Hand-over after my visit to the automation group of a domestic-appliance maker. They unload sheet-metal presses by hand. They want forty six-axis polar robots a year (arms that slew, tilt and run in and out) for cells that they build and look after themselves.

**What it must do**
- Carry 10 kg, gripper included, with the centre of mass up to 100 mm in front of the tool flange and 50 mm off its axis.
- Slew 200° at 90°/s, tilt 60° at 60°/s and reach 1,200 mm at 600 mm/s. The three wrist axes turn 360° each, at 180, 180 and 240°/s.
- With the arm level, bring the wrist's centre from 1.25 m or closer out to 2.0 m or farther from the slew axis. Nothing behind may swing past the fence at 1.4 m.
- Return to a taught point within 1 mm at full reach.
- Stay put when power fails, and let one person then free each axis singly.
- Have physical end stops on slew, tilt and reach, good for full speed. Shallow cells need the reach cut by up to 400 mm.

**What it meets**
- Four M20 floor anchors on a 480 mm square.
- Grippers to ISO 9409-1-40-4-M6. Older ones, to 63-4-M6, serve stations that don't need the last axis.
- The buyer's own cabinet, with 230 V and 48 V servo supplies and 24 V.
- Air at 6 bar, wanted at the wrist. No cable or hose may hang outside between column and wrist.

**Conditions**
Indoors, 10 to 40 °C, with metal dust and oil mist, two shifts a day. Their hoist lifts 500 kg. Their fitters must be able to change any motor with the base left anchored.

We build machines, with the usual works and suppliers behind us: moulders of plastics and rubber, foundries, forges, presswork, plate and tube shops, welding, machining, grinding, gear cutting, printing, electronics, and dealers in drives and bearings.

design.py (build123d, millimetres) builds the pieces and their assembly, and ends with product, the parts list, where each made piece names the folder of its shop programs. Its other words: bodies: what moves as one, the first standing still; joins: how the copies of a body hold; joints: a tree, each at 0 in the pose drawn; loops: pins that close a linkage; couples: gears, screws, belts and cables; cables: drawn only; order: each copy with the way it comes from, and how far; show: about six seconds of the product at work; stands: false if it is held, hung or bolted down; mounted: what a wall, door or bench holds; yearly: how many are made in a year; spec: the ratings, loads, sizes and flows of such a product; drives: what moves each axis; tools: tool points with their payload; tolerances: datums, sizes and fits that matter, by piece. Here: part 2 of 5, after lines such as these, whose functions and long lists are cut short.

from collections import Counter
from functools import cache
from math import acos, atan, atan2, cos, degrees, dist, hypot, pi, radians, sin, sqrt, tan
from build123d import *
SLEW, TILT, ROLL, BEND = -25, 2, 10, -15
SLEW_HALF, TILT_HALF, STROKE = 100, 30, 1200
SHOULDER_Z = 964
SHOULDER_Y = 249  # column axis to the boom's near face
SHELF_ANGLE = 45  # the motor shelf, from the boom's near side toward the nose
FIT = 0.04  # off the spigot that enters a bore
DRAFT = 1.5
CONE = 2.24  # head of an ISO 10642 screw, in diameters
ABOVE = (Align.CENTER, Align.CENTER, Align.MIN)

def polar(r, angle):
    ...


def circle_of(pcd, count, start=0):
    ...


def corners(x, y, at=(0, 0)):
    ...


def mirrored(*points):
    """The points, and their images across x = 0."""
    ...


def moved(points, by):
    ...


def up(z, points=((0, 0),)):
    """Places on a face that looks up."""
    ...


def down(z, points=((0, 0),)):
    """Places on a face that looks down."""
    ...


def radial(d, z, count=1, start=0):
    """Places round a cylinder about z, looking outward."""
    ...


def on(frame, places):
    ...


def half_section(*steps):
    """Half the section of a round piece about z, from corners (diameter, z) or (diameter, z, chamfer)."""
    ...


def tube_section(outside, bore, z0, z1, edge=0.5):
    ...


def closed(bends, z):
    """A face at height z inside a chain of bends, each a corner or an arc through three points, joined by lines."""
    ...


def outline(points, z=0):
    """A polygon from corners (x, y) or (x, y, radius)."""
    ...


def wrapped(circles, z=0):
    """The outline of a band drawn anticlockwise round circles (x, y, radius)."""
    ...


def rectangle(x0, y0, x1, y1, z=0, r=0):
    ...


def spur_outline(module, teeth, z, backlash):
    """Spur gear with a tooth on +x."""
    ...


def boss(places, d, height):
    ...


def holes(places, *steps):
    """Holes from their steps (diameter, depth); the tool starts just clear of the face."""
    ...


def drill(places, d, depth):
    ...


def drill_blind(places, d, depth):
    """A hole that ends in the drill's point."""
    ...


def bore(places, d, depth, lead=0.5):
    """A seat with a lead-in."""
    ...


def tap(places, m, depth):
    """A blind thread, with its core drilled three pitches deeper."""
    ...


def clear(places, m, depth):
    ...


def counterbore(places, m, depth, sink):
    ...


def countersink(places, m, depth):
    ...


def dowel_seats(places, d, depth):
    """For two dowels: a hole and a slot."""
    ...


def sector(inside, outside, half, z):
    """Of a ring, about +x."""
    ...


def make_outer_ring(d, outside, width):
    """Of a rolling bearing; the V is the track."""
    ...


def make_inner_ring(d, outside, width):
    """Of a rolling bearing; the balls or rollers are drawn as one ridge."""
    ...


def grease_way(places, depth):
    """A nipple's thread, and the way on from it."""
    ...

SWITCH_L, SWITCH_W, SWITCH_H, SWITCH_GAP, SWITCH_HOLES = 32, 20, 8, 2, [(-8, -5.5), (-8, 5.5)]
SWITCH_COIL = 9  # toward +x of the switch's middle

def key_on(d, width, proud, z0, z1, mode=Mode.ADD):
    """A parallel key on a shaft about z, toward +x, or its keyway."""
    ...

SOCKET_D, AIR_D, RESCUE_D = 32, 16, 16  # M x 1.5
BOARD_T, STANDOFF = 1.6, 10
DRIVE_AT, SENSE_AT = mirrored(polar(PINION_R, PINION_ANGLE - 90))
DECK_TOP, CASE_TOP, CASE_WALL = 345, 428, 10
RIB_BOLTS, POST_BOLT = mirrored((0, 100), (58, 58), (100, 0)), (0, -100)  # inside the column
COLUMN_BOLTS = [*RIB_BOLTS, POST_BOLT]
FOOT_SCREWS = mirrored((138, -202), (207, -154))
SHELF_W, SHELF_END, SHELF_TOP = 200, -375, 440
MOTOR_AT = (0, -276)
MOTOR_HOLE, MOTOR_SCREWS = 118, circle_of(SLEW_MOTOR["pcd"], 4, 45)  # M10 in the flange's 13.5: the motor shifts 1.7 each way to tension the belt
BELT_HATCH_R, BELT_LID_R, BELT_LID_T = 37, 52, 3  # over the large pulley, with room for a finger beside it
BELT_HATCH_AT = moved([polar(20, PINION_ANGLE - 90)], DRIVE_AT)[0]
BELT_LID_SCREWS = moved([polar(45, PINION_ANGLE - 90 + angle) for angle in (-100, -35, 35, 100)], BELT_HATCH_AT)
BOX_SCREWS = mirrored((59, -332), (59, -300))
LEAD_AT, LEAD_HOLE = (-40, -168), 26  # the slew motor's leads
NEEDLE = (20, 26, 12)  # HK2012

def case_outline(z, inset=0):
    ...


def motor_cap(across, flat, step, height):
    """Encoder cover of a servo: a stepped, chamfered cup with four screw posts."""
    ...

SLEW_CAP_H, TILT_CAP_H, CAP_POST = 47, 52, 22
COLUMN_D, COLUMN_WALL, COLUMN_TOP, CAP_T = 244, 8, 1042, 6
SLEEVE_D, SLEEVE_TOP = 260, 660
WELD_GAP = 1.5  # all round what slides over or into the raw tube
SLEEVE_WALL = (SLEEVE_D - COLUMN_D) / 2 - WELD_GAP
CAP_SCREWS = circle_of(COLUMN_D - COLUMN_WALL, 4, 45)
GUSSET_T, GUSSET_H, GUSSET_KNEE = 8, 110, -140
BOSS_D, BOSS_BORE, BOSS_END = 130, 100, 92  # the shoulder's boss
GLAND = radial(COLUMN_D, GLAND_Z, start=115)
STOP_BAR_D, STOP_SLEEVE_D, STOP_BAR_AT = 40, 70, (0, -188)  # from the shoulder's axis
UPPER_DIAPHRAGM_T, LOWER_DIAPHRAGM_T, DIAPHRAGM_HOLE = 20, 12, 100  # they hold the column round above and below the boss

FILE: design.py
DRIVER_WAY = 20
DIAPHRAGM_OFF = COLUMN_TOP - UPPER_DIAPHRAGM_T - SHOULDER_Z
LIFTING_EYES = mirrored((47, 88))  # for two M16 eye bolts, over the robot's centre of mass with the ram drawn in
PAD_X, PAD_T, PAD_Y, PAD_Z = -SLEEVE_D / 2, 12, (4, 230), (586, 708)  # the jack's pad
PAD_STOCK = 3  # faced off on the welded column
PAD_SCREWS = [(y, z) for y in (34, 119, 204) for z in (622, 672)]
RIB_T, RIB_Z = 10, (594, 690)
ACROSS_PAD = Plane.YZ.location  # x, y of a piece are the column's y, z


@cache
def make_column_foot():
    thick = SHELF_TOP - CASE_TOP
    with BuildPart() as foot:
        extrude(case_outline(0), thick)
        extrude(rectangle(-SHELF_W / 2, SHELF_END, SHELF_W / 2, -100, r=4), thick)
        drill(up(thick), 110, thick)
        drill(up(thick, [LEAD_AT]), LEAD_HOLE, thick)
        drill(up(thick, [MOTOR_AT]), MOTOR_HOLE, thick)
        drill(up(thick, moved(MOTOR_SCREWS, MOTOR_AT)), 10, thick)
        extrude(wrapped([(*DRIVE_AT, BELT_HATCH_R), (*BELT_HATCH_AT, BELT_HATCH_R)]), thick, mode=Mode.SUBTRACT)
        drill(up(thick, BELT_LID_SCREWS), 3, thick)
        drill(up(thick, BOX_SCREWS), 5, thick)
        clear(up(thick, COLUMN_BOLTS), 12, thick)
        countersink(up(thick, FOOT_SCREWS), 8, thick)
    return foot.part


@cache
def make_belt_lid():
    with BuildPart() as lid:
        extrude(wrapped([(*DRIVE_AT, BELT_HATCH_R + 2), (*BELT_HATCH_AT, BELT_LID_R)]), BELT_LID_T)
        countersink(up(BELT_LID_T, BELT_LID_SCREWS), 3, BELT_LID_T)
    return lid.part


@cache
def make_column_tube():
    with BuildPart() as tube:
        boss(up(SHELF_TOP), COLUMN_D, COLUMN_TOP - SHELF_TOP)
        drill(up(COLUMN_TOP), COLUMN_D - 2 * COLUMN_WALL, COLUMN_TOP)
        drill(radial(COLUMN_D, SHOULDER_Z, start=90), BOSS_D + 0.4, 40)
        drill([Pos(STOP_BAR_AT[0], COLUMN_D / 2, SHOULDER_Z + STOP_BAR_AT[1]) * Rot(-90, 0, 0)], STOP_BAR_D + 0.4, 20)
        drill(GLAND, SOCKET_D, 20)
        tap(up(COLUMN_TOP, CAP_SCREWS), 3, 8)
    return tube.part


def diaphragm(thick):
    """Centred by three nibs that are dressed to the tube's bore; notched for the boss, with a way for the driver to each of the column's bolts."""
    notch, inside = sqrt((BOSS_D / 2) ** 2 - DIAPHRAGM_OFF ** 2) + 0.3, COLUMN_D / 2 - COLUMN_WALL
    boss(up(0), 2 * (inside - WELD_GAP), thick)
    for angle in (20, 160, 270):
        extrude(Rot(0, 0, angle) * sector(inside - 10, inside - 0.1, 8, 0), thick)
    drill(up(thick), DIAPHRAGM_HOLE, thick)
    for x, y in COLUMN_BOLTS:
        if hypot(x, y) < inside - DRIVER_WAY:
            drill(on(Rot(0, 0, SHELF_ANGLE), up(thick, [(x, y)])), DRIVER_WAY, thick)
        else:
            extrude(Rot(0, 0, SHELF_ANGLE) * wrapped([(x, y, DRIVER_WAY / 2), (2 * x, 2 * y, DRIVER_WAY / 2)]), thick, mode=Mode.SUBTRACT)
    extrude(outline(mirrored((10, hypot(*RIB_BOLTS[1])), (10, BOSS_END), (notch, BOSS_END), (notch, COLUMN_D))), thick, mode=Mode.SUBTRACT)


@cache
def make_upper_diaphragm():
    with BuildPart() as plate:
        diaphragm(UPPER_DIAPHRAGM_T)
        drill(up(UPPER_DIAPHRAGM_T, LIFTING_EYES), 16, UPPER_DIAPHRAGM_T)
    return plate.part


@cache
def make_lower_diaphragm():
    with BuildPart() as plate:
        diaphragm(LOWER_DIAPHRAGM_T)
    return plate.part


@cache
def make_column_sleeve():
    with BuildPart() as sleeve:
        boss(up(0), SLEEVE_D, SLEEVE_TOP - SHELF_TOP)
        drill(up(SLEEVE_TOP), SLEEVE_D - 2 * SLEEVE_WALL, SLEEVE_TOP)
    return sleeve.part


@cache
def make_gusset():
    heel = -sqrt((SLEEVE_D / 2) ** 2 - (SHELF_W / 2 - GUSSET_T) ** 2)
    with BuildPart() as gusset:
        extrude(outline([(heel, 0), (heel, GUSSET_H), (GUSSET_KNEE, GUSSET_H), (SHELF_END + 4, 3), (SHELF_END + 4, 0)]), GUSSET_T)
    return gusset.part


@cache
def make_column_cap():
    with BuildPart() as cap:
        boss(up(0), COLUMN_D, CAP_T)
        countersink(up(CAP_T, CAP_SCREWS), 3, CAP_T)
    return cap.part


@cache
def make_jack_pad():
    with BuildPart() as pad:
        extrude(rectangle(PAD_Y[0], PAD_Z[0], PAD_Y[1], PAD_Z[1], r=3), PAD_T)
        drill(up(PAD_T, PAD_SCREWS), 10, PAD_T)
    return pad.part


def pad_rib(d):
    extrude(outline([(PAD_X, 55), (-40, 55), (-5, 130), (-100, PAD_Y[1] - 4), (PAD_X, PAD_Y[1] - 4)]), RIB_T)
    drill(up(RIB_T), d, RIB_T)


@cache
def make_lower_rib():
    with BuildPart() as rib:
        pad_rib(SLEEVE_D)
    return rib.part


@cache
def make_upper_rib():
    with BuildPart() as rib:
        pad_rib(COLUMN_D)
    return rib.part


# ---------------------------------------------------------------- shoulder: x along the boom, y up, z from the boom's near face toward the column
CRADLE_T, CRADLE_HALF, CRADLE_BEVEL = 24, 104, (72, 6)
HUB_Z, BEARING_W, BEARING_BORE, BEARING_D = 26, 22, 80, 165  # bolted crossed roller bearing
HUB_SCREWS, RIM_SCREWS = circle_of(97, 10), circle_of(148, 10, 18)
BOSS_FACE, BOSS_SEAT_D, BOSS_RIM_D = HUB_Z + BEARING_W, BEARING_D + 3 * FIT, 172
SHOULDER_HOLE = 60
BOOM_SCREWS, BOOM_DOWELS = [(134, -28), (139, -58), (-140, 8), (-140, -25), (-140, -58)], [(106, -52), (-108, -42)]
LEVER_PIN, PIN_D, PIN_BOSS_Z = (-231, 19), 20, 33
LEVER_Z, LEVER_T, LEVER_END, LEVER_R = 105, 15, (-272, 14), 52
LEVER_PIN_L = 100
LEVER_PIN_Z = LEVER_Z + LEVER_T - LEVER_PIN_L - 0.5
WEB_X, WEB_Y, WEB_W = -172, (-46, 66), 26
LEVER_SCREWS = [(WEB_X, y) for y in (-30, 10, 50)]
DISC_T, DISC_SCREWS = 4, moved(circle_of(60, 3, 60), LEVER_END)
BUMPER_L, BUMPER_W, BUMPER_T, BUMPER_SCREWS = 54, 22, 14, mirrored((17, 0))


def bumper_seat(tilt, facing):
    """Where a bumper sits on the cradle's edge to meet the column's stop bar at this tilt."""
    bar = Vector(*STOP_BAR_AT).rotate(Axis.Z, -tilt)
    normal = Vector(*polar(1, facing))
    return Plane(bar - normal * (STOP_SLEEVE_D / 2 + BUMPER_T) + Vector(0, 0, CRADLE_T / 2), x_dir=normal.cross(Vector(0, 0, 1)), z_dir=normal).location


BUMPER_SEATS = [bumper_seat(-TILT_HALF - 1, 238), bumper_seat(TILT_HALF + 1, -25)]
CRADLE_CORNERS = [(100, CRADLE_HALF, 4), (100, 54, 10), (151, -10, 170), (163, -110, 50), (149, -139, 4), (91, -102, 10), (-122, -CRADLE_HALF, 10), (-160, -186, 8),
                  (-205, -120, 30), (-212, -16, 20), (-264, -8, 26), (-264, 44, 26), (-204, 72, 10), (-200, CRADLE_HALF, 4)]
LIP = [(76, 0), (76, -2.5), (98, -15), (103.5, -15), (CRADLE_HALF, 0), (CRADLE_HALF - 1, 1), (76, 1)]  # embraces the boom's bevel


@cache
def cradle_casting():
    along = Plane.YZ.offset(-194)
    with BuildPart() as cradle:
        extrude(outline(CRADLE_CORNERS), CRADLE_T, taper=DRAFT)
        extrude(Plane.YZ * outline([(CRADLE_BEVEL[0], CRADLE_T), (CRADLE_HALF, CRADLE_BEVEL[1]), (CRADLE_HALF + 5, CRADLE_T + 5), (CRADLE_BEVEL[0], CRADLE_T + 5)]), 300, both=True, mode=Mode.SUBTRACT)
        extrude(along * outline(LIP), 288)
        extrude(along * outline([(-y + 2, z) for y, z in LIP[3:6]] + [(-76, 1), (-76, -2.5), (-96, -14.4)]), 280)
        flare = (LEVER_Z - CRADLE_T + 1) * tan(radians(DRAFT))
        extrude(rectangle(WEB_X - WEB_W / 2 - flare, WEB_Y[0] - flare, WEB_X + WEB_W / 2 + flare, WEB_Y[1] + flare, CRADLE_T - 1, 8), LEVER_Z - CRADLE_T + 1, taper=DRAFT)
        fillet(cradle.faces().filter_by_position(Axis.Z, CRADLE_T - 0.1, CRADLE_T + 0.1)[0].inner_wires()[0].edges(), 3)
        with Locations((*LEVER_PIN, CRADLE_T)):
            Cone(22, 21, PIN_BOSS_Z - CRADLE_T, align=ABOVE)
        with Locations((0, 0, CRADLE_T)):
            Cone(57, 56, HUB_Z + 4 - CRADLE_T, align=ABOVE)
        Cone(SHOULDER_HOLE / 2, SHOULDER_HOLE / 2 + 1, HUB_Z + 4, align=ABOVE, mode=Mode.SUBTRACT)
    return cradle.part


@cache
def make_cradle():
    with BuildPart() as cradle:
        add(cradle_casting())
        revolve(half_section((BEARING_BORE - FIT, HUB_Z), (120, HUB_Z), (120, HUB_Z + 5), (BEARING_BORE - FIT, HUB_Z + 5)), Axis.Z, mode=Mode.SUBTRACT)
        counterbore(down(0, HUB_SCREWS), 5, HUB_Z, 6)
        counterbore(up(CRADLE_T, BOOM_SCREWS), 10, CRADLE_T, 11)
        drill(down(0, BOOM_DOWELS), 10, 16)
        bore(up(PIN_BOSS_Z, [LEVER_PIN]), PIN_D, PIN_BOSS_Z - LEVER_PIN_Z + 0.5)
        tap(up(LEVER_Z, LEVER_SCREWS), 10, 22)
        for seat in BUMPER_SEATS:
            extrude(seat * Plane.XZ.location * outline(mirrored((BUMPER_L / 2 + 10, 0, 10), (BUMPER_L / 2 + 10, 11))), CRADLE_T / 2, both=True, mode=Mode.SUBTRACT)
            tap(on(seat, up(0, BUMPER_SCREWS)), 5, 11)
    return cradle.part


@cache
def make_shoulder_boss():
    end = SHOULDER_Y - BOSS_END
    with BuildPart() as piece:
        revolve(half_section((BOSS_BORE, BOSS_FACE + 2, 1), (132, BOSS_FACE + 2), (132, BOSS_FACE), (BOSS_SEAT_D, BOSS_FACE), (BOSS_SEAT_D, BOSS_FACE - 3, 0.5), (BOSS_RIM_D, BOSS_FACE - 3, 0.5),
                             (BOSS_RIM_D, BOSS_FACE + 20, 1), (BOSS_D, BOSS_FACE + 20), (BOSS_D, end, 1), (BOSS_BORE, end, 2)), Axis.Z)
        tap(down(BOSS_FACE, RIM_SCREWS), 5, 11)
    return piece.part


STOP_BAR_L, STOP_SLEEVE_L, STOP_TIE_Z, STOP_TIE_T = 137, 46, BOSS_FACE + 2, 12  # the tie props the bar from the boss


@cache
def make_stop_bar():
    with BuildPart() as bar:
        boss(up(0), STOP_BAR_D, STOP_BAR_L)
    return bar.part


@cache
def make_stop_tie():
    with BuildPart() as tie:
        extrude(wrapped([(*STOP_BAR_AT, 34), *mirrored((48, -60, 4))]), STOP_TIE_T)
        drill(up(STOP_TIE_T), BOSS_RIM_D + 0.4, STOP_TIE_T)
        drill(up(STOP_TIE_T, [STOP_BAR_AT]), STOP_BAR_D + 0.4, STOP_TIE_T)
    return tie.part


@cache
def make_shoulder_outer_ring():
    with BuildPart() as ring:
        add(make_outer_ring(BEARING_BORE, BEARING_D, BEARING_W))
        counterbore(down(0, RIM_SCREWS), 5, BEARING_W, 5.4)
    return ring.part


@cache
def make_shoulder_inner_ring():
    with BuildPart() as ring:
        add(make_inner_ring(BEARING_BORE, BEARING_D, BEARING_W))
        drill(down(0, HUB_SCREWS), 5, BEARING_W)
    return ring.part


@cache
def make_lever_plate():
    edge = WEB_X + WEB_W / 2 - 3
    with BuildPart() as plate:
        extrude(wrapped([(*LEVER_END, LEVER_R), (edge, WEB_Y[0] + 2, 4), (edge, 82, 4)]), LEVER_T)
        counterbore(up(LEVER_T, LEVER_SCREWS), 10, LEVER_T, 9)
        drill(up(LEVER_T, [LEVER_PIN]), PIN_D, LEVER_T)
        drill(up(LEVER_T, DISC_SCREWS), 5, LEVER_T)
    return plate.part


@cache
def make_pin_cover():
    with BuildPart() as disc:
        boss(up(0, [LEVER_END]), 2 * LEVER_R - 1, DISC_T)
        countersink(up(DISC_T, DISC_SCREWS), 5, DISC_T)
    return disc.part


@cache
def make_lever_pin():
    """ISO 8735, with a thread to draw it out."""
    with BuildPart() as pin:
        revolve(tube_section(PIN_D, 0, 0, LEVER_PIN_L, 1), Axis.Z)
        tap(up(LEVER_PIN_L), 10, 18)
    return pin.part


EYE_W, EYE_PLAY = 30, 0.1
SPACER_L = (LEVER_Z - PIN_BOSS_Z - EYE_W) / 2 - 2 * EYE_PLAY


@cache
def make_pin_spacer():
    with BuildPart() as spacer:
        revolve(tube_section(30, PIN_D + 0.2, 0, SPACER_L), Axis.Z)
    return spacer.part


@cache
def make_bumper():
    with BuildPart() as bumper:
        extrude(rectangle(-BUMPER_L / 2, -BUMPER_W / 2, BUMPER_L / 2, BUMPER_W / 2, r=2), BUMPER_T)
        counterbore(up(BUMPER_T, BUMPER_SCREWS), 5, BUMPER_T, 7)
    return bumper.part


# ---------------------------------------------------------------- jack: z along its screw from the trunnions, y as the column's
TRUNNION = (-280, 180, 640)  # on the column
PIN_AT = Vector(*LEVER_PIN).rotate(Axis.Z, TILT) + Vector(-TRUNNION[0], SHOULDER_Z - TRUNNION[2])
JACK_LEAN, JACK_REACH = degrees(atan2(PIN_AT.X, PIN_AT.Y)), PIN_AT.length
JACK_MODULE, MOTOR_TEETH, IDLER_TEETH, NUT_TEETH, JACK_BACKLASH = 2, 20, 29, 42, 0.08
TRAIN_ANGLE = -73
IDLER_AT = polar(JACK_MODULE * (NUT_TEETH + IDLER_TEETH) / 2, TRAIN_ANGLE)
TILT_MOTOR_AT = polar(JACK_MODULE * (NUT_TEETH + 2 * IDLER_TEETH + MOTOR_TEETH) / 2, TRAIN_ANGLE)
TILT_MOTOR = dict(flange=116, thick=10, across=108, flat=54, length=152, spigot=70, pcd=130, m=8, shaft=19, angled=True)
TILT_MOTOR_SCREWS = moved(circle_of(TILT_MOTOR["pcd"], 4, 45), TILT_MOTOR_AT)
JACK_BOTTOM, JACK_TOP, LID_T, JACK_NEAR, JACK_FAR = -62, 66, 10, -174, 52
JACK_CORNERS = [(-52, JACK_FAR, 16), (52, JACK_FAR, 16), (92, -62, 30), (92, JACK_NEAR, 8), (-18, JACK_NEAR, 4), (-18, -110, 30), (-52, -30, 30)]
LID_SCREWS = [(-40, 40), (40, 40), (62, -25), (-32, -52), (82, -115), (35, -163), (-8, -118)]
GEAR_FLOOR, GEAR_Z, GEAR_W = 17, 21, 22
IDLER_PIN_L = 70  # shut in by the motor's flange
IDLER_PIN_SINK = IDLER_PIN_L - (JACK_TOP + LID_T - GEAR_FLOOR) + 0.5
TAPER, KM8 = (40, 68, 19), (40, 58, 9)  # 32008
TAPER_Z = (GEAR_FLOOR - TAPER[2], -35)
JACK_SCREW_D, JACK_LEAD, JACK_SCREW_L = 32, 10, 480
JACK_NUT_SCREWS, NUT_FLANGE_T = [polar(32.5, a) for a in (0, 45, 135, 180, 225, 315)], 12
NUT_CAP_D, NUT_CAP_TOP, NUT_CAP_SCREWS = 61, 153, circle_of(74, 4, 45)
CAP_NIPPLE = radial(NUT_CAP_D, NUT_CAP_TOP - 11.5, start=180)  # greases the screw where it enters the nut
CASE_NIPPLE = [Pos(JACK_CORNERS[0][0], 20, GEAR_Z + GEAR_W / 2) * Rot(0, -90, 0)]  # greases gears and bearings
TAIL_D, TAIL_WALL, TAIL_END, TAIL_SCREWS = 40, 2, -574, circle_of(82, 4, 45)
EYE_R, EYE_SHANK, CROSS_PIN_Z = 22, 62, -46
TRUNNION_SEATS = [Pos(0, JACK_FAR, 0) * Rot(-90, 0, 0), Pos(0, JACK_NEAR, 0) * Rot(90, 0, 0)]
CHEEK_T, CHEEK_END, CHEEK_R, CHEEK_PLAY, BRACKET_T = 15, -299, 46, 0.5, 12
TRUNNION_L = CHEEK_T + NEEDLE[2]
KEEPER_Z = NEEDLE[2] + CHEEK_T / 2  # a screw from the cheek's edge runs into a cross hole of each trunnion pin
BRACKET_Y = (TRUNNION[1] + JACK_NEAR - CHEEK_PLAY, TRUNNION[1] + JACK_FAR + CHEEK_PLAY)


@cache
def make_bracket_back():
    with BuildPart() as back:
        extrude(rectangle(BRACKET_Y[0], PAD_Z[0], BRACKET_Y[1], PAD_Z[1]), BRACKET_T)
        clear(up(BRACKET_T, PAD_SCREWS), 10, BRACKET_T)
    return back.part


@cache
def make_bracket_cheek():
    edge = PAD_X - PAD_T - 3
    with BuildPart() as cheek:
        extrude(wrapped([(CHEEK_END + CHEEK_R, TRUNNION[2], CHEEK_R), (edge, PAD_Z[0] + 2, 3), (edge, PAD_Z[1] - 2, 3)]), CHEEK_T)
        drill(up(CHEEK_T, [TRUNNION[::2]]), PIN_D, CHEEK_T)
        holes([Pos(CHEEK_END, TRUNNION[2], CHEEK_T / 2) * Rot(0, -90, 0)], (CONE * 5 + 0.2, -0.1), (5, (CONE - 1) * 5 / 2), (5, TRUNNION[0] - CHEEK_END))
    return cheek.part


@cache
def make_trunnion_pin():
    with BuildPart() as pin:
        revolve(tube_section(PIN_D - FIT / 2, 0, 0, TRUNNION_L, 0.8), Axis.Z)
        drill(radial(PIN_D, KEEPER_Z), 5.2, PIN_D)
        tap(up(TRUNNION_L), 8, 12)  # to draw it out
    return pin.part


@cache
def make_jack_case():
    with BuildPart() as case:
        extrude(outline(JACK_CORNERS, JACK_BOTTOM), JACK_TOP - JACK_BOTTOM)
        extrude(wrapped([(0, 0, 46), (*TILT_MOTOR_AT, 26)], GEAR_FLOOR), JACK_TOP, mode=Mode.SUBTRACT)
        extrude(outline([(2, -64, 12), (68, -50, 12), (80, -90, 12), (80, -154, 12), (2, -154, 12)], JACK_BOTTOM), 56, mode=Mode.SUBTRACT)
        drill(up(GEAR_FLOOR), 60, JACK_TOP - JACK_BOTTOM)
        bore(up(GEAR_FLOOR), TAPER[1], TAPER[2])
        bore(down(JACK_BOTTOM), TAPER[1], TAPER_Z[1] + TAPER[2] - JACK_BOTTOM)
        bore(up(GEAR_FLOOR, [IDLER_AT]), 12, IDLER_PIN_SINK)
        bore(TRUNNION_SEATS, *NEEDLE[1:])
        tap(up(JACK_TOP, LID_SCREWS), 5, 12)
        clear(up(JACK_TOP, TILT_MOTOR_SCREWS), 8, 3)  # room for the screws' tips
        tap(down(JACK_BOTTOM, TAIL_SCREWS), 6, 14)
        grease_way(CASE_NIPPLE, 14)
    return case.part


@cache
def make_jack_lid():
    with BuildPart() as lid:
        extrude(outline(JACK_CORNERS), LID_T)
        bore(up(LID_T), 56, LID_T)
        bore(up(LID_T, [TILT_MOTOR_AT]), TILT_MOTOR["spigot"], LID_T)
        drill(down(0, [IDLER_AT]), 12, LID_T)
        countersink(up(LID_T, LID_SCREWS), 5, LID_T)
        drill(up(LID_T, TILT_MOTOR_SCREWS), 8, LID_T)
        drill(up(LID_T, NUT_CAP_SCREWS), 4, LID_T)
    return lid.part


@cache
def make_nut_gear():
    top, nut_z = GEAR_Z + GEAR_W, TAPER_Z[1]
    with BuildPart() as gear:
        extrude(spur_outline(JACK_MODULE, NUT_TEETH, GEAR_Z, JACK_BACKLASH), GEAR_W)
        revolve(half_section((0, nut_z - 12), (TAPER[0], nut_z - 12, 1), (TAPER[0], GEAR_FLOOR), (48, GEAR_FLOOR), (48, GEAR_Z), (0, GEAR_Z)), Axis.Z)
        drill(up(top), JACK_SCREW_D + 1, 2 * top + 10)
        bore(up(top), 40, 4)
        tap(up(top, JACK_NUT_SCREWS), 8, 15)
    return gear.part


IDLER_L = JACK_TOP - GEAR_FLOOR - 2.2  # between two thrust washers


@cache
def make_idler_gear():
    with BuildPart() as gear:
        extrude(spur_outline(JACK_MODULE, IDLER_TEETH, GEAR_Z - GEAR_FLOOR - 1, JACK_BACKLASH), GEAR_W)
        revolve(tube_section(28, 0, 0, IDLER_L), Axis.Z)
        bore(up(IDLER_L), 18, IDLER_L)
    return gear.part


MOTOR_HUB, MOTOR_SET = 38, 30


@cache
def make_motor_gear():
    with BuildPart() as gear:
        extrude(spur_outline(JACK_MODULE, MOTOR_TEETH, 0, JACK_BACKLASH), GEAR_W)
        revolve(half_section((0, 1), (33, 1), (33, MOTOR_HUB, 0.5), (0, MOTOR_HUB)), Axis.Z)
        bore(up(MOTOR_HUB), TILT_MOTOR["shaft"], MOTOR_HUB)
        key_on(TILT_MOTOR["shaft"], 6, 2.8, 0, MOTOR_HUB, Mode.SUBTRACT)
        drill(radial(33, MOTOR_SET, start=180), 5, 16)
    return gear.part


@cache
def make_jack_nut():
    with BuildPart() as nut:
        revolve(half_section((JACK_SCREW_D, -3), (40 - FIT, -3, 0.5), (40 - FIT, 0), (80, 0), (80, NUT_FLANGE_T, 0.5), (50, NUT_FLANGE_T), (50, 90, 1), (JACK_SCREW_D, 90)), Axis.Z)
        clear(up(NUT_FLANGE_T, JACK_NUT_SCREWS), 8, NUT_FLANGE_T)
    return nut.part


@cache
def make_jack_screw():
    """From the eye's centre down."""
    foot = -EYE_SHANK - JACK_SCREW_L
    with BuildPart() as screw:
        revolve(half_section((0, foot), (JACK_SCREW_D, foot, 2), (JACK_SCREW_D, -EYE_SHANK), (20 - FIT, -EYE_SHANK), (20 - FIT, -EYE_SHANK + 32, 1), (0, -EYE_SHANK + 32)), Axis.Z)
        drill(radial(20, CROSS_PIN_Z), 8, 20)
    return screw.part


@cache
def make_rod_eye():
    with BuildPart() as eye:
        extrude(Plane.XZ * outline([(-EYE_R, -EYE_SHANK), (EYE_R, -EYE_SHANK), (EYE_R, EYE_R, EYE_R - 1), (-EYE_R, EYE_R, EYE_R - 1)]), EYE_W / 2, both=True)
        bore([Pos(0, -EYE_W / 2, 0) * Rot(90, 0, 0)], 26, EYE_W)
        bore(down(-EYE_SHANK), 20, 34)
        drill(radial(2 * EYE_R, CROSS_PIN_Z), 8, 2 * EYE_R)
    return eye.part


@cache
def make_nut_cap():
    z = JACK_TOP + LID_T
    with BuildPart() as cap:
        revolve(half_section((52, z - 3), (56 - FIT, z - 3, 0.5), (56 - FIT, z), (84, z), (84, z + 5, 0.5), (NUT_CAP_D, z + 5), (NUT_CAP_D, NUT_CAP_TOP, 1), (42, NUT_CAP_TOP, 0.5),
                             (42, NUT_CAP_TOP - 5), (34, NUT_CAP_TOP - 5), (34, NUT_CAP_TOP - 18), (52, NUT_CAP_TOP - 18)), Axis.Z)
        grease_way(CAP_NIPPLE, 15)
        clear(up(z + 5, NUT_CAP_SCREWS), 4, 5)
    return cap.part


@cache
def make_tail_flange():
    with BuildPart() as flange:
        revolve(half_section((36, 3, 1), (TAPER[1] - FIT, 3, 0.5), (TAPER[1] - FIT, 0), (96, 0), (96, -7, 0.5), (TAIL_D + 0.2, -7, 0.5), (TAIL_D + 0.2, -1), (36, -1)), Axis.Z)
        countersink(down(-7, TAIL_SCREWS), 6, 7)
    return flange.part


@cache
def make_tail_tube():
    with BuildPart() as tube:
        boss(up(0), TAIL_D, JACK_BOTTOM - 1 - TAIL_END)
        drill(down(0), TAIL_D - 2 * TAIL_WALL, -TAIL_END)
    return tube.part


PLUG_T, PLUG_L = 4, 12


def tube_plug_section():
    return half_section((0, -PLUG_T), (TAIL_D, -PLUG_T, 1.5), (TAIL_D, 0), (TAIL_D - 2 * TAIL_WALL, 0), (TAIL_D - 2 * TAIL_WALL, PLUG_L, 1), (0, PLUG_L))


@cache
def make_tube_plug():
    with BuildPart() as plug:
        revolve(tube_plug_section(), Axis.Z)
        drill(down(-PLUG_T), 12, PLUG_T + PLUG_L)  # lets out the spent grease
    return plug.part


@cache
def make_tilt_motor_cap():
    with BuildPart() as cap:
        motor_cap(TILT_MOTOR["across"], TILT_MOTOR["flat"], 30, TILT_CAP_H)
    return cap.part


# ---------------------------------------------------------------- boom: z along it from the shoulder, x to the far side, y up
BOOM_REAR, BOOM_FRONT, BOOM_H, BEVEL_H = -1014, 640, 208, 34
BOOM_W, BEVEL_W = 252, 20  # with room for the energy chain beside the ram
BOOM_WALL, THICK_WALL, PORT_RIB = 6, 12, 15
STOP_Y, STOP_RIB_T, STOP_RIB_H = -20, 18, 32  # the far wall's rib, for the ram's stop screws
PORTS = [(-120, STOP_Y), (117, STOP_Y), (-6, 96), (82, 96), (95, -96), (-95, -96)]  # the end plates' screws
NEAR_FACE = Plane((-BOOM_W / 2, 0, 0), x_dir=(0, 0, 1), z_dir=(-1, 0, 0)).location  # the shoulder's coordinates
BED_W, BED_T, BED_ENDS = 120, 11, (BOOM_REAR + 0.5, BOOM_FRONT - 0.5)
BED_TOP = -BOOM_H / 2 + BOOM_WALL + BED_T
UPWARD = Plane((0, 0, 0), x_dir=(0, 0, 1), z_dir=(0, 1, 0)).location  # x along the boom, y to the far side, z up
BED_SCREWS = [(x, y) for x in range(-948, 600, 240) for y in (-54, 54)]
BED_DOWELS, BED_DOWEL_SINK = mirrored((22, BED_TOP - BED_T / 2)), 7.5  # they place both end plates, and so the screw's bearings, from the bed
RAIL_Y, RAIL_L, RAIL_MID, RAIL_PITCH, RAIL_H, BLOCK_H = 38, 1620, -198, 60, 17.5, 30  # profile rail 20
RAIL_HOLES = [(RAIL_PITCH * (k - 13), 0) for k in range(27)]
RAIL_W, BLOCK_W, BED_SHOULDER, FLOOR_LEDGE = 20, 44, 2, 5  # the far rail lies against the bed's shoulder, its blocks against the carriage's ledge
BLOCK_HOLES = corners(18, 16)
BLOCKS = [(x, y) for x in (-955, -655) for y in (-RAIL_Y, RAIL_Y)]
BLOCK_SCREWS = [p for at in BLOCKS for p in moved(BLOCK_HOLES, at)]
STRIKER_X, STRIKER_D, STRIKER_SINK, SWITCH_SINK = -800, 24, 10, 5
STRIKER_H = BLOCK_H + SWITCH_SINK - SWITCH_H - SWITCH_GAP
SWITCH_PAST = 2 + STRIKER_D / 2 - SWITCH_COIL  # trips 2 past the stroke
REACH_SWITCHES = [Pos(STRIKER_X - SWITCH_PAST, 0, 0) * Rot(0, 0, 180), Pos(STRIKER_X + STROKE + SWITCH_PAST, 0, 0)]
SWITCH_SCREWS = [tuple(p.position)[:2] for switch in REACH_SWITCHES for p in on(switch, up(0, SWITCH_HOLES))]
# Each switch's lead comes down between the guide blocks and lies under them in a groove of the bed, held by beads of silicone
GROOVE_W, GROOVE_R, GROOVE_START, GROOVE_JOG, GROOVE_LANES = 5, 11.5, BOOM_REAR + 10, (-920, -870), (11, 22)
GROOVES = [[(GROOVE_START, side * GROOVE_LANES[0]), *((x, side * y) for x, y in zip(GROOVE_JOG, GROOVE_LANES)), (switch.position.X, side * GROOVE_LANES[1]), (switch.position.X, side * SWITCH_W / 2)]
           for side, switch in zip((1, -1), REACH_SWITCHES)]
# The carriage's two buffers meet two M16 x 50 that stand in from the far wall. The front one, swapped with a blanking screw, shortens the stroke in steps of 100
BUFFER_D, BUFFER_H, BUFFER_STUD, BUFFER_X, LUG_T = 30, 30, 9, 88, 20
STOP_PAST = LUG_T / 2 + BUFFER_H + 4 + 16 / 2  # met 4 past the stroke
STOP_SEATS = [Pos(BOOM_W / 2, STOP_Y, z) * Rot(0, 90, 0) for z in (STRIKER_X - STOP_PAST, *(STRIKER_X + STROKE + STOP_PAST - 100 * k for k in range(6)))]
# The energy chain lies beside the ram, on the near side: its lower run on a trough, its upper end on the carriage's post
CHAIN_W, CHAIN_H, CHAIN_ROOM_W, CHAIN_ROOM_H, CHAIN_R, CHAIN_PITCH = 28, 19, 20, 14.4, 75, 26
CHAIN_X, CHAIN_BEND, TONGUE_L, TONGUE_T = -91, -905, 30, 4
CHAIN_MOVING = CHAIN_BEND + CHAIN_PITCH
CHAIN_FIXED = CHAIN_MOVING + STROKE / 2

TROUGH_W, TROUGH_H, TROUGH_T, TROUGH_X, TROUGH_ENDS = 60, 20, 3, -109, (-935, -240)  # angle 60 x 20 x 3
TROUGH_HEEL = 3  # a chamfer, to pass the boom's bevel
TROUGH_SCREWS = [(x, -55) for x in range(-910, -240, 160)]
CHAIN_LOW = BED_TOP + TROUGH_T + CHAIN_H / 2
CHAIN_HIGH = CHAIN_LOW + 2 * CHAIN_R
TONGUE_SCREWS = [(TONGUE_L / 2 + x, 0) for x in (-5, 5)]
FIXED_END = Pos(CHAIN_FIXED, CHAIN_X, CHAIN_LOW - CHAIN_H / 2)
MOVING_END = Pos(CHAIN_MOVING, CHAIN_X, CHAIN_HIGH - CHAIN_H / 2)
POST_T = 20
POST_Z = CHAIN_MOVING + (TONGUE_L - POST_T) / 2
HATCH_AT, HATCH_L, HATCH_W, HATCH_RIM, HATCH_T = (-805, -13), 280, 106, 14, 3  # over the wrist board and the ball nut
HATCH_SCREWS = [(HATCH_L * (k / 3 - 0.5), side * (HATCH_W + HATCH_RIM) / 2) for k in range(4) for side in (-1, 1)]
SCREW_AT, REACH_D, REACH_LEAD = (-62, 60), 25, 25
REACH_NUT_SCREWS = [polar(30, a) for a in (30, 150, 210, 330)]  # a flat of the nut's flange faces the boom's roof
TAIL_T, FRONT_T, PORT_SINK = 12, 10, 6.2
CUP_AT, CUP_D, CUP_L, CUP_WALL = (18, 16), 72, 130, 4
NOSE_D, NOSE_END, NOSE_BORE, WIPER_T, FELT_D = 204, 780, 186, 10, 170
# Two bearings, back to back and set apart, hold the screw's front end straight against whirling; they slide in their housing as the boom warms
NOSE_BEARING, KM1 = (15, 24, 5), (12, 22, 4)  # 71802, a pair
NOSE_SPACER_L, NOSE_SPACER_EDGE, INNER_SPACER, OUTER_SPACER = 32, 0.2, (18, 15.2), (23.8, 21)  # the spacers are ground to length together, so the pair keeps its preload
NOSE_HOUSING_L, NOSE_HOUSING_WALL, NOSE_HOUSING_EAR, NOSE_FLOAT = 42, 2.5, 8, 2
NOSE_BEARING_Z = [BOOM_FRONT - NOSE_HOUSING_L + NOSE_FLOAT + k * (NOSE_BEARING[2] + NOSE_SPACER_L) for k in range(2)]
NOSE_NUT_Z, NOSE_THREAD_L = NOSE_BEARING_Z[1] + NOSE_BEARING[2], KM1[2] + 2
SCREW_TIP = NOSE_NUT_Z + KM1[2] + 1
NOSE_PILOT, NOSE_PILOT_L, NOSE_PILOT_PLAY = 27, 4, 0.4  # the housing is screwed tight with the ram run out, so that the ball nut centres it
NOSE_HOUSING = Pos(*SCREW_AT) * Rot(0, 0, degrees(atan2(SCREW_AT[1], SCREW_AT[0])))
NOSE_HOUSING_SCREWS, NOSE_HOUSING_SINK = [(7, side * 20) for side in (-1, 1)], 5.4
NOSE_SCREWS, WIPER_SCREWS = circle_of(168, 6), circle_of(195, 6, 30)
RAM_D, RAM_WALL, RAM_REAR, RAM_END = 140, 4, -600, 927
# The boom tube is straight within 0.5, and shims at the rear guide blocks aim the ram, drawn in, within 0.5 at the nose
RAM_WAY, RAM_WAY_AT, NOSE_WAY, FELT_BORE = RAM_D + 8, (2, -2), RAM_D + 12, RAM_D - 4  # at the nose the loaded ram droops 1.5, and up to 4 as the boom starts and stops
RAM_SEAT_D, RAM_SEAT_L, RAM_PLUG_L = 132.8, 138, 70  # for the wrist's cartridge in front and the plug behind
PLUG_SCREWS = radial(RAM_D, RAM_REAR + 40, 6)
CARRIAGE_REAR, CARRIAGE_W, CARRIAGE_FLOOR, CARRIAGE_SIDE, CARRIAGE_RIM, BULKHEAD_T = -982, 140, 14, 8, 10, 24
CARRIAGE_Z, BULKHEAD_BACK = BED_TOP + BLOCK_H, RAM_REAR - BULKHEAD_T
CARRIAGE_TOP = CARRIAGE_Z + CARRIAGE_FLOOR
RAM_SCREWS, BRACKET_SCREWS = [polar(50, a) for a in (-30, 30, 72, 210)], [polar(50, a) for a in (112, 160)]
NUT_BRACKET_T, NUT_PILOT, BRACKET_DOWELS = 15, 36, [polar(50, 95), polar(44, 136)]
NUT_FACE = BULKHEAD_BACK - NUT_BRACKET_T
WRIST_BOARD_W, WRIST_BOARD_H, WRIST_BOARD_AT = 100, 80, (-875, 0)
WRIST_BOARD_HOLES = corners(WRIST_BOARD_W / 2 - 5, WRIST_BOARD_H / 2 - 5)
WRIST_LANES, MOTOR_PLUG_X, SIGNAL_PLUG_X = {"ROLL": -19, "BEND": 0, "TURN": 19}, 37, 15  # each motor's two plugs on the board
TRUNK_PLUGS = [(-22, -15), (-36, 17)]
PLUG_PEGS = [(x + side * (5.7 * columns / 2 + 2.3), y - 3.2) for x, y, columns in ((*TRUNK_PLUGS[0], 5), *((MOTOR_PLUG_X, y, 2) for y in WRIST_LANES.values())) for side in (1, -1)]  # Mega-Fit
HARNESS_HOLE = 40


def boom_outline(z, inset=0):
    lean = atan(BEVEL_W / BEVEL_H)
    w, h = BOOM_W / 2 - inset, BOOM_H / 2 - inset
    side, top = BOOM_H / 2 - BEVEL_H - inset * tan(lean / 2), BOOM_W / 2 - BEVEL_W - inset * tan(pi / 4 - lean / 2)
    return outline(mirrored((top, -h), (w, -side), (w, side), (top, h)), z)


@cache
def boom_section():
    with BuildSketch() as room:
        add(boom_outline(0, BOOM_WALL))
        near = -BOOM_W / 2
        add(outline([(near, -90), (near + THICK_WALL, -90), (near + THICK_WALL, 20), (near, 32)]), mode=Mode.SUBTRACT)
        add(rectangle(-near - STOP_RIB_T, STOP_Y - STOP_RIB_H / 2, -near, STOP_Y + STOP_RIB_H / 2), mode=Mode.SUBTRACT)
        with Locations(*PORTS[2:]):
            Rectangle(PORT_RIB, PORT_RIB, mode=Mode.SUBTRACT)
    with BuildSketch() as section:
        add(boom_outline(0))
        add(room.sketch, mode=Mode.SUBTRACT)
    return section.sketch


@cache
def make_boom_tube():
    with BuildPart() as tube:
        extrude(Pos(0, 0, BOOM_REAR) * boom_section(), BOOM_FRONT - BOOM_REAR, dir=(0, 0, 1))
        tap(up(BOOM_FRONT, PORTS) + down(BOOM_REAR, PORTS), 6, 16)
        drill([NEAR_FACE], HARNESS_HOLE, THICK_WALL)
        drill(on(NEAR_FACE, up(0, BOOM_SCREWS)), 10, THICK_WALL)
        dowel_seats(on(NEAR_FACE, up(0, BOOM_DOWELS)), 10, THICK_WALL)
        countersink(on(UPWARD, down(-BOOM_H / 2, BED_SCREWS)), 6, BOOM_WALL)
        drill(STOP_SEATS, 16, STOP_RIB_T)
        extrude(UPWARD * Pos(*HATCH_AT) * rectangle(-HATCH_L / 2, -HATCH_W / 2, HATCH_L / 2, HATCH_W / 2, BOOM_H / 2, 10), -PORT_RIB - 1, mode=Mode.SUBTRACT)
        drill(on(UPWARD, up(BOOM_H / 2, moved(HATCH_SCREWS, HATCH_AT))), 4, BOOM_WALL)
    return tube.part


@cache
def make_hatch_lid():
    x, y = HATCH_L / 2 + HATCH_RIM, HATCH_W / 2 + HATCH_RIM
    with BuildPart() as lid:
        extrude(rectangle(-x, -y, x, y, r=10), HATCH_T)
        countersink(up(HATCH_T, HATCH_SCREWS), 4, HATCH_T)
    return lid.part


def rail_screws():
    return [p for side in (-RAIL_Y, RAIL_Y) for p in moved(RAIL_HOLES, (RAIL_MID, side))]


def groove_outline(way):
    """On the bed's top."""
    with BuildSketch(Plane.XY.offset(BED_T)) as groove:
        with BuildLine() as middle:
            FilletPolyline(*way, radius=GROOVE_R)
        SlotArc(middle.wire(), GROOVE_W)
    return groove.sketch


@cache
def make_rail_bed():
    """Lies on z = 0, along x."""
    with BuildPart() as bed:
        extrude(rectangle(BED_ENDS[0], -BED_W / 2, BED_ENDS[1], BED_W / 2), BED_T)
        extrude(rectangle(BED_ENDS[0], RAIL_Y + RAIL_W / 2, BED_ENDS[1], BED_W / 2, BED_T), BED_SHOULDER)
        drill(up(BED_T, rail_screws()), 5, BED_T)
        drill(down(0, BED_SCREWS), 6, BED_T + BED_SHOULDER)
        drill(up(BED_T, TROUGH_SCREWS), 4, BED_T)
        drill_blind([Pos(x, y, BED_T / 2) * Rot(0, 90 * side, 0) for x, side in zip(BED_ENDS, (-1, 1)) for y, _ in BED_DOWELS], 6, 14)
        for switch in REACH_SWITCHES:
            extrude(switch * rectangle(-19, -13, 19, 13, BED_T - SWITCH_SINK, 4.5), SWITCH_SINK, mode=Mode.SUBTRACT)
        for way in GROOVES:
            extrude(groove_outline(way), SWITCH_SINK, dir=(0, 0, -1), mode=Mode.SUBTRACT)
        drill(up(BED_T, SWITCH_SCREWS), 3, BED_T)
    return bed.part


@cache
def make_chain_trough():
    """Lies on z = 0, along x."""
    inner = TROUGH_X + TROUGH_T
    with BuildPart() as trough:
        extrude(Plane.YZ.offset(TROUGH_ENDS[0]) * outline([(TROUGH_X, 0), (TROUGH_X + TROUGH_W, 0), (TROUGH_X + TROUGH_W, TROUGH_T), (inner, TROUGH_T), (inner, TROUGH_H), (TROUGH_X, TROUGH_H)]),
                TROUGH_ENDS[1] - TROUGH_ENDS[0])
        chamfer(trough.edges().filter_by(Axis.X).group_by(Axis.Z)[0].sort_by(Axis.Y)[0], TROUGH_HEEL)
        countersink(up(TROUGH_T, TROUGH_SCREWS), 4, TROUGH_T)
        drill(up(TROUGH_T, moved(TONGUE_SCREWS, (CHAIN_FIXED, CHAIN_X))), 4, TROUGH_T)
    return trough.part


@cache
def make_chain_end():
    """The tongue that is screwed down, with the cheeks that take the last link; the cables are tied to it."""
    with BuildPart() as end:
        extrude(rectangle(0, -CHAIN_W / 2, TONGUE_L, CHAIN_W / 2), CHAIN_H)
        extrude(rectangle(0, -CHAIN_ROOM_W / 2, TONGUE_L, CHAIN_ROOM_W / 2, TONGUE_T), CHAIN_H, mode=Mode.SUBTRACT)
        countersink(up(TONGUE_T, TONGUE_SCREWS), 4, TONGUE_T)
    return end.part


@cache
def make_energy_chain():
    middle = (CHAIN_LOW + CHAIN_HIGH) / 2
    line = Wire([Edge.make_line((CHAIN_FIXED, CHAIN_LOW), (CHAIN_BEND, CHAIN_LOW)), Edge.make_three_point_arc((CHAIN_BEND, CHAIN_LOW), (CHAIN_BEND - CHAIN_R, middle), (CHAIN_BEND, CHAIN_HIGH)),
                 Edge.make_line((CHAIN_BEND, CHAIN_HIGH), (CHAIN_MOVING, CHAIN_HIGH))])
    links, side = round(line.length / CHAIN_PITCH), Pos(0, CHAIN_X, 0) * Plane.XZ.location

    def band(height):
        h = height / 2
        bend = lambda out: [Vector(CHAIN_BEND, CHAIN_LOW - out), Vector(CHAIN_BEND - CHAIN_R - out, middle), Vector(CHAIN_BEND, CHAIN_HIGH + out)]
        return side * closed([[Vector(CHAIN_FIXED, CHAIN_LOW - h)], bend(h), [Vector(CHAIN_MOVING, CHAIN_HIGH + h)], [Vector(CHAIN_MOVING, CHAIN_HIGH - h)], bend(-h)[::-1], [Vector(CHAIN_FIXED, CHAIN_LOW + h)]], 0)

    with BuildPart() as chain:
        extrude(band(CHAIN_H), CHAIN_W / 2, both=True)
        extrude(band(CHAIN_ROOM_H), CHAIN_ROOM_W / 2, both=True, mode=Mode.SUBTRACT)
        with Locations(*(side * Plane(line @ ((k + 0.5) / links), x_dir=line % ((k + 0.5) / links), z_dir=(0, 0, 1)).location for k in range(links))):
            Box(CHAIN_PITCH / 2, CHAIN_H + 2, CHAIN_ROOM_W, mode=Mode.SUBTRACT)
        add(FIXED_END * make_chain_end())
    return chain.part


def rail_section(play=0):
    return Plane.YZ * outline(mirrored(*((x + play, y + play * (y > 15)) for x, y in ((10, 0), (10, 5), (7.3, 7.5), (7.3, 11), (10, 13.5), (10, RAIL_H)))))


@cache
def make_rail():
    with BuildPart() as rail:
        extrude(rail_section(), RAIL_L / 2, both=True)
        counterbore(up(RAIL_H, RAIL_HOLES), 5, RAIL_H, 8.5)
    return rail.part


@cache
def make_guide_block():
    with BuildPart() as block:
        extrude(rectangle(-25.25, -BLOCK_W / 2, 25.25, BLOCK_W / 2, 4.6), BLOCK_H - 4.6)
        extrude(rectangle(-38.75, -21, 38.75, 21, 4.6), BLOCK_H - 5.6)
        extrude(rail_section(0.05), 40, both=True, mode=Mode.SUBTRACT)
        drill(up(BLOCK_H, BLOCK_HOLES), 5, 7)
    return block.part


@cache
def make_carriage_floor():
    """Lies on z = 0, along x."""
    with BuildPart() as floor:
        extrude(rectangle(CARRIAGE_REAR, -CARRIAGE_W / 2, BULKHEAD_BACK, CARRIAGE_W / 2), CARRIAGE_FLOOR)
        extrude(rectangle(CARRIAGE_REAR, RAIL_Y + BLOCK_W / 2, BULKHEAD_BACK, CARRIAGE_W / 2), -FLOOR_LEDGE)
        clear(up(CARRIAGE_FLOOR, BLOCK_SCREWS), 5, CARRIAGE_FLOOR)
        drill(up(CARRIAGE_FLOOR, [(STRIKER_X, 0)]), 10, CARRIAGE_FLOOR)
        tap(up(CARRIAGE_FLOOR, moved(WRIST_BOARD_HOLES, WRIST_BOARD_AT)), 3, 7)
    return floor.part


@cache
def make_carriage_side():
    with BuildPart() as side:
        extrude(outline([(CARRIAGE_REAR, CARRIAGE_TOP), (BULKHEAD_BACK, CARRIAGE_TOP), (BULKHEAD_BACK, CARRIAGE_RIM), (CARRIAGE_REAR + 62, CARRIAGE_RIM, 10), (CARRIAGE_REAR, CARRIAGE_TOP + 3)]), CARRIAGE_SIDE)
    return side.part


@cache
def make_chain_post():
    side, top = -CARRIAGE_W / 2, MOVING_END.position.Z
    with BuildPart() as post:
        extrude(outline([(side, -30), (side, CARRIAGE_RIM), (CHAIN_X + 10, 40, 10), (CHAIN_X + 10, top), (CHAIN_X - 8, top), (CHAIN_X - 8, 20, 20), (side - 8, -30, 2)]), POST_T)
        tap([Pos(CHAIN_X, top, x + CHAIN_MOVING - POST_Z) * Rot(-90, 0, 0) for x, _ in TONGUE_SCREWS], 4, 10)
    return post.part


@cache
def make_buffer_lug():
    side = CARRIAGE_W / 2
    with BuildPart() as lug:
        extrude(outline([(side, CARRIAGE_Z), (BUFFER_X + BUFFER_D / 2, STOP_Y - BUFFER_D / 2, 6), (BUFFER_X + BUFFER_D / 2, STOP_Y + BUFFER_D / 2, 6), (side, CARRIAGE_RIM)]), LUG_T)
        drill(up(LUG_T, [(BUFFER_X, STOP_Y)]), 8, LUG_T)
    return lug.part


@cache
def make_reach_buffer():
    """With an M8 stud."""
    with BuildPart() as buffer:
        revolve(half_section((0, -BUFFER_STUD), (8, -BUFFER_STUD, 0.8), (8, 0), (BUFFER_D, 0), (BUFFER_D, BUFFER_H, 1), (0, BUFFER_H)), Axis.Z)
    return buffer.part


def bulkhead_outline():
    return outline(mirrored((CARRIAGE_W / 2, CARRIAGE_Z + 1), (CARRIAGE_W / 2, 36, 3), (44, 36, 5), (44, 64, 5)))


@cache
def make_bulkhead():
    with BuildPart() as bulkhead:
        extrude(bulkhead_outline(), BULKHEAD_T)
        bore(up(BULKHEAD_T), 60, BULKHEAD_T)
        clear(up(BULKHEAD_T, RAM_SCREWS + BRACKET_SCREWS), 8, BULKHEAD_T)
        drill(up(BULKHEAD_T, BRACKET_DOWELS), 6, BULKHEAD_T)
    return bulkhead.part


@cache
def make_wrist_board():
    with BuildPart() as board:
        extrude(rectangle(-WRIST_BOARD_W / 2, -WRIST_BOARD_H / 2, WRIST_BOARD_W / 2, WRIST_BOARD_H / 2), BOARD_T)
        drill(up(BOARD_T, WRIST_BOARD_HOLES), 3.2, BOARD_T)
        drill(up(BOARD_T, PLUG_PEGS), 3, BOARD_T)
    return board.part


@cache
def make_reach_dog():
    with BuildPart() as post:
        revolve(tube_section(STRIKER_D, 0, 0, STRIKER_H, 1), Axis.Z)
        counterbore(up(STRIKER_H), 10, STRIKER_H, STRIKER_SINK)
    return post.part


@cache
def make_nut_bracket():
    taps = moved(REACH_NUT_SCREWS, SCREW_AT)
    with BuildPart() as bracket:
        extrude(wrapped([(*taps[0], 12), (*taps[1], 12), (*taps[2], 7), (*BRACKET_SCREWS[1], 8), (*BRACKET_DOWELS[0], 8)]), NUT_BRACKET_T)
        bore(down(0, [SCREW_AT]), NUT_PILOT, NUT_BRACKET_T)
        drill(up(NUT_BRACKET_T, BRACKET_DOWELS), 6, NUT_BRACKET_T)
        drill(up(NUT_BRACKET_T, taps), 6, NUT_BRACKET_T)
        clear(up(NUT_BRACKET_T, BRACKET_SCREWS), 8, NUT_BRACKET_T)
    return bracket.part


@cache
def make_reach_nut():
    with BuildPart() as nut:
        with BuildSketch():
            Circle(37)
            Rectangle(80, 56, mode=Mode.INTERSECT)
        extrude(amount=-NUT_FLANGE_T)
        boss(down(0), 47, 57)
        revolve(tube_section(NUT_PILOT - FIT, 0, -1, 8), Axis.Z)
        drill(up(8), REACH_D, 8 + 57)
        clear(up(0, REACH_NUT_SCREWS), 6, NUT_FLANGE_T)
    return nut.part


@cache
def make_ram_tube():
    with BuildPart() as tube:
        boss(up(RAM_REAR + 2), RAM_D, RAM_END - RAM_REAR - 2)
        drill(up(RAM_END), RAM_D - 2 * RAM_WALL, RAM_END - RAM_REAR)
        drill(up(RAM_END), RAM_SEAT_D, RAM_SEAT_L)
        drill(down(RAM_REAR + 2), RAM_SEAT_D, RAM_PLUG_L)
        countersink(CARTRIDGE_SCREWS + PLUG_SCREWS, 5, RAM_WALL + 1)
    return tube.part


@cache
def make_ram_plug():
    inside = RAM_SEAT_D - FIT
    with BuildPart() as plug:
        revolve(half_section((48, -4, 1), (60 - FIT, -4, 0.5), (60 - FIT, 0), (RAM_D, 0, 0.5), (RAM_D, 2), (inside, 2), (inside, RAM_PLUG_L, 1), (116, RAM_PLUG_L, 1), (116, 16), (48, 16, 1)), Axis.Z)
        drill(up(16, RAM_SCREWS + BRACKET_SCREWS), 8, 16)
        drill(on(Pos(0, 0, -RAM_REAR), PLUG_SCREWS), 5, 13)
    return plug.part


@cache
def make_front_plate():
    with BuildPart() as plate:
        extrude(boom_outline(0, -2), FRONT_T)
        drill(up(FRONT_T, [RAM_WAY_AT]), RAM_WAY, FRONT_T)
        bore(down(0, [SCREW_AT]), NOSE_PILOT, FRONT_T)  # the nose covers it and the bearing housing's screws
        counterbore(on(NOSE_HOUSING, up(FRONT_T, NOSE_HOUSING_SCREWS)), 5, FRONT_T, NOSE_HOUSING_SINK)
        counterbore(up(FRONT_T, PORTS), 6, FRONT_T, PORT_SINK)
        dowel_seats(down(0, BED_DOWELS), 6, BED_DOWEL_SINK)
        drill(up(FRONT_T, NOSE_SCREWS), 6, FRONT_T)
    return plate.part


@cache
def make_nose_bearing_housing():
    """z = 0 on the front plate's inner face; +x looks away from the ram."""
    hub, (left, right) = NOSE_BEARING[1] / 2 + NOSE_HOUSING_WALL, NOSE_HOUSING_SCREWS
    with BuildPart() as housing:
        extrude(wrapped([(0, 0, hub), (*left, NOSE_HOUSING_EAR), (left[0], 0, hub), (*right, NOSE_HOUSING_EAR)]), -NOSE_HOUSING_L)
        revolve(tube_section(NOSE_PILOT - NOSE_PILOT_PLAY, 0, -1, NOSE_PILOT_L), Axis.Z)
        bore(down(-NOSE_HOUSING_L), NOSE_BEARING[1], NOSE_HOUSING_L)
        bore(up(NOSE_PILOT_L), NOSE_BEARING[1], NOSE_PILOT_L, 0.2)
        tap(up(0, NOSE_HOUSING_SCREWS), 5, 10)
    return housing.part


@cache
def make_nose_inner_spacer():
    with BuildPart() as spacer:
        revolve(tube_section(*INNER_SPACER, 0, NOSE_SPACER_L, NOSE_SPACER_EDGE), Axis.Z)
    return spacer.part


@cache
def make_nose_outer_spacer():
    with BuildPart() as spacer:
        revolve(tube_section(*OUTER_SPACER, 0, NOSE_SPACER_L, NOSE_SPACER_EDGE), Axis.Z)
    return spacer.part


NOSE_L = NOSE_END - WIPER_T - BOOM_FRONT - FRONT_T


@cache
def make_nose():
    with BuildPart() as nose:
        revolve(half_section((NOSE_WAY, 0, 0.5), (NOSE_D, 0, 0.5), (NOSE_D, NOSE_L, 0.5), (NOSE_BORE, NOSE_L, 0.5), (NOSE_BORE, 8), (NOSE_WAY, 8, 0.5)), Axis.Z)
        clear(up(8, NOSE_SCREWS), 6, 8)
        tap(up(NOSE_L, WIPER_SCREWS), 3, 8)
    return nose.part


@cache
def make_wiper_ring():
    with BuildPart() as ring:
        revolve(half_section((FELT_D, -3, 0.5), (NOSE_BORE - 0.2, -3, 0.5), (NOSE_BORE - 0.2, 0), (NOSE_D, 0, 0.5), (NOSE_D, WIPER_T, 0.5), (NOSE_WAY, WIPER_T, 0.5), (NOSE_WAY, 5), (FELT_D, 5)), Axis.Z)
        countersink(up(WIPER_T, WIPER_SCREWS), 3, WIPER_T)
    return ring.part


# ---------------------------------------------------------------- reach motor: z backward along the screw from the boom's rear end
REACH_MOTOR = dict(outside=85, stack=23, ends=5.5, gap=63, bore_d=51)
REACH_BRAKE = dict(outside=76, length=32, pcd=66, m=4, shaft=10, flat=1)
REACH_ENCODER = dict(REACH_BRAKE, length=8)
THRUST, KM4 = (20, 47, 14), (20, 32, 6)  # 7204, a pair
THRUST_Z, REACH_STACK_Z, REACH_HOUSING_END, BRAKE_PLATE_T, HOOD_BORE, HOOD_END = 8, 49, 81, 10, 99, 142
REACH_HOUSING_D, REACH_HOUSING_SCREWS, BRAKE_PLATE_SCREWS = 104, circle_of(76, 4), circle_of(93, 4, 45)
REACH_BRAKE_Z = REACH_HOUSING_END + BRAKE_PLATE_T
HOOD_SCREWS = radial(REACH_HOUSING_D, REACH_BRAKE_Z - 4, 3, 30)
CUP_BEARING = degrees(atan2(CUP_AT[1] - SCREW_AT[1], SCREW_AT[0] - CUP_AT[0]))  # the way from the motor to the plug cup
LEAD_Z, LEAD_D = (72, 116), 9
MOTOR_LEAD, HOOD_LEAD = (radial(REACH_HOUSING_D, z, start=CUP_BEARING) for z in LEAD_Z)
# The cup is screwed on from outside, and lifts off the leads by a slot that faces the motor
CUP_FLANGE_D, CUP_FLANGE_T, CUP_SCREWS = 92, 4, [polar(41, angle) for angle in (75, 180, 285)]
CUP_TURN = Rot(0, 180, 0) * Rot(0, 0, CUP_BEARING + 180)
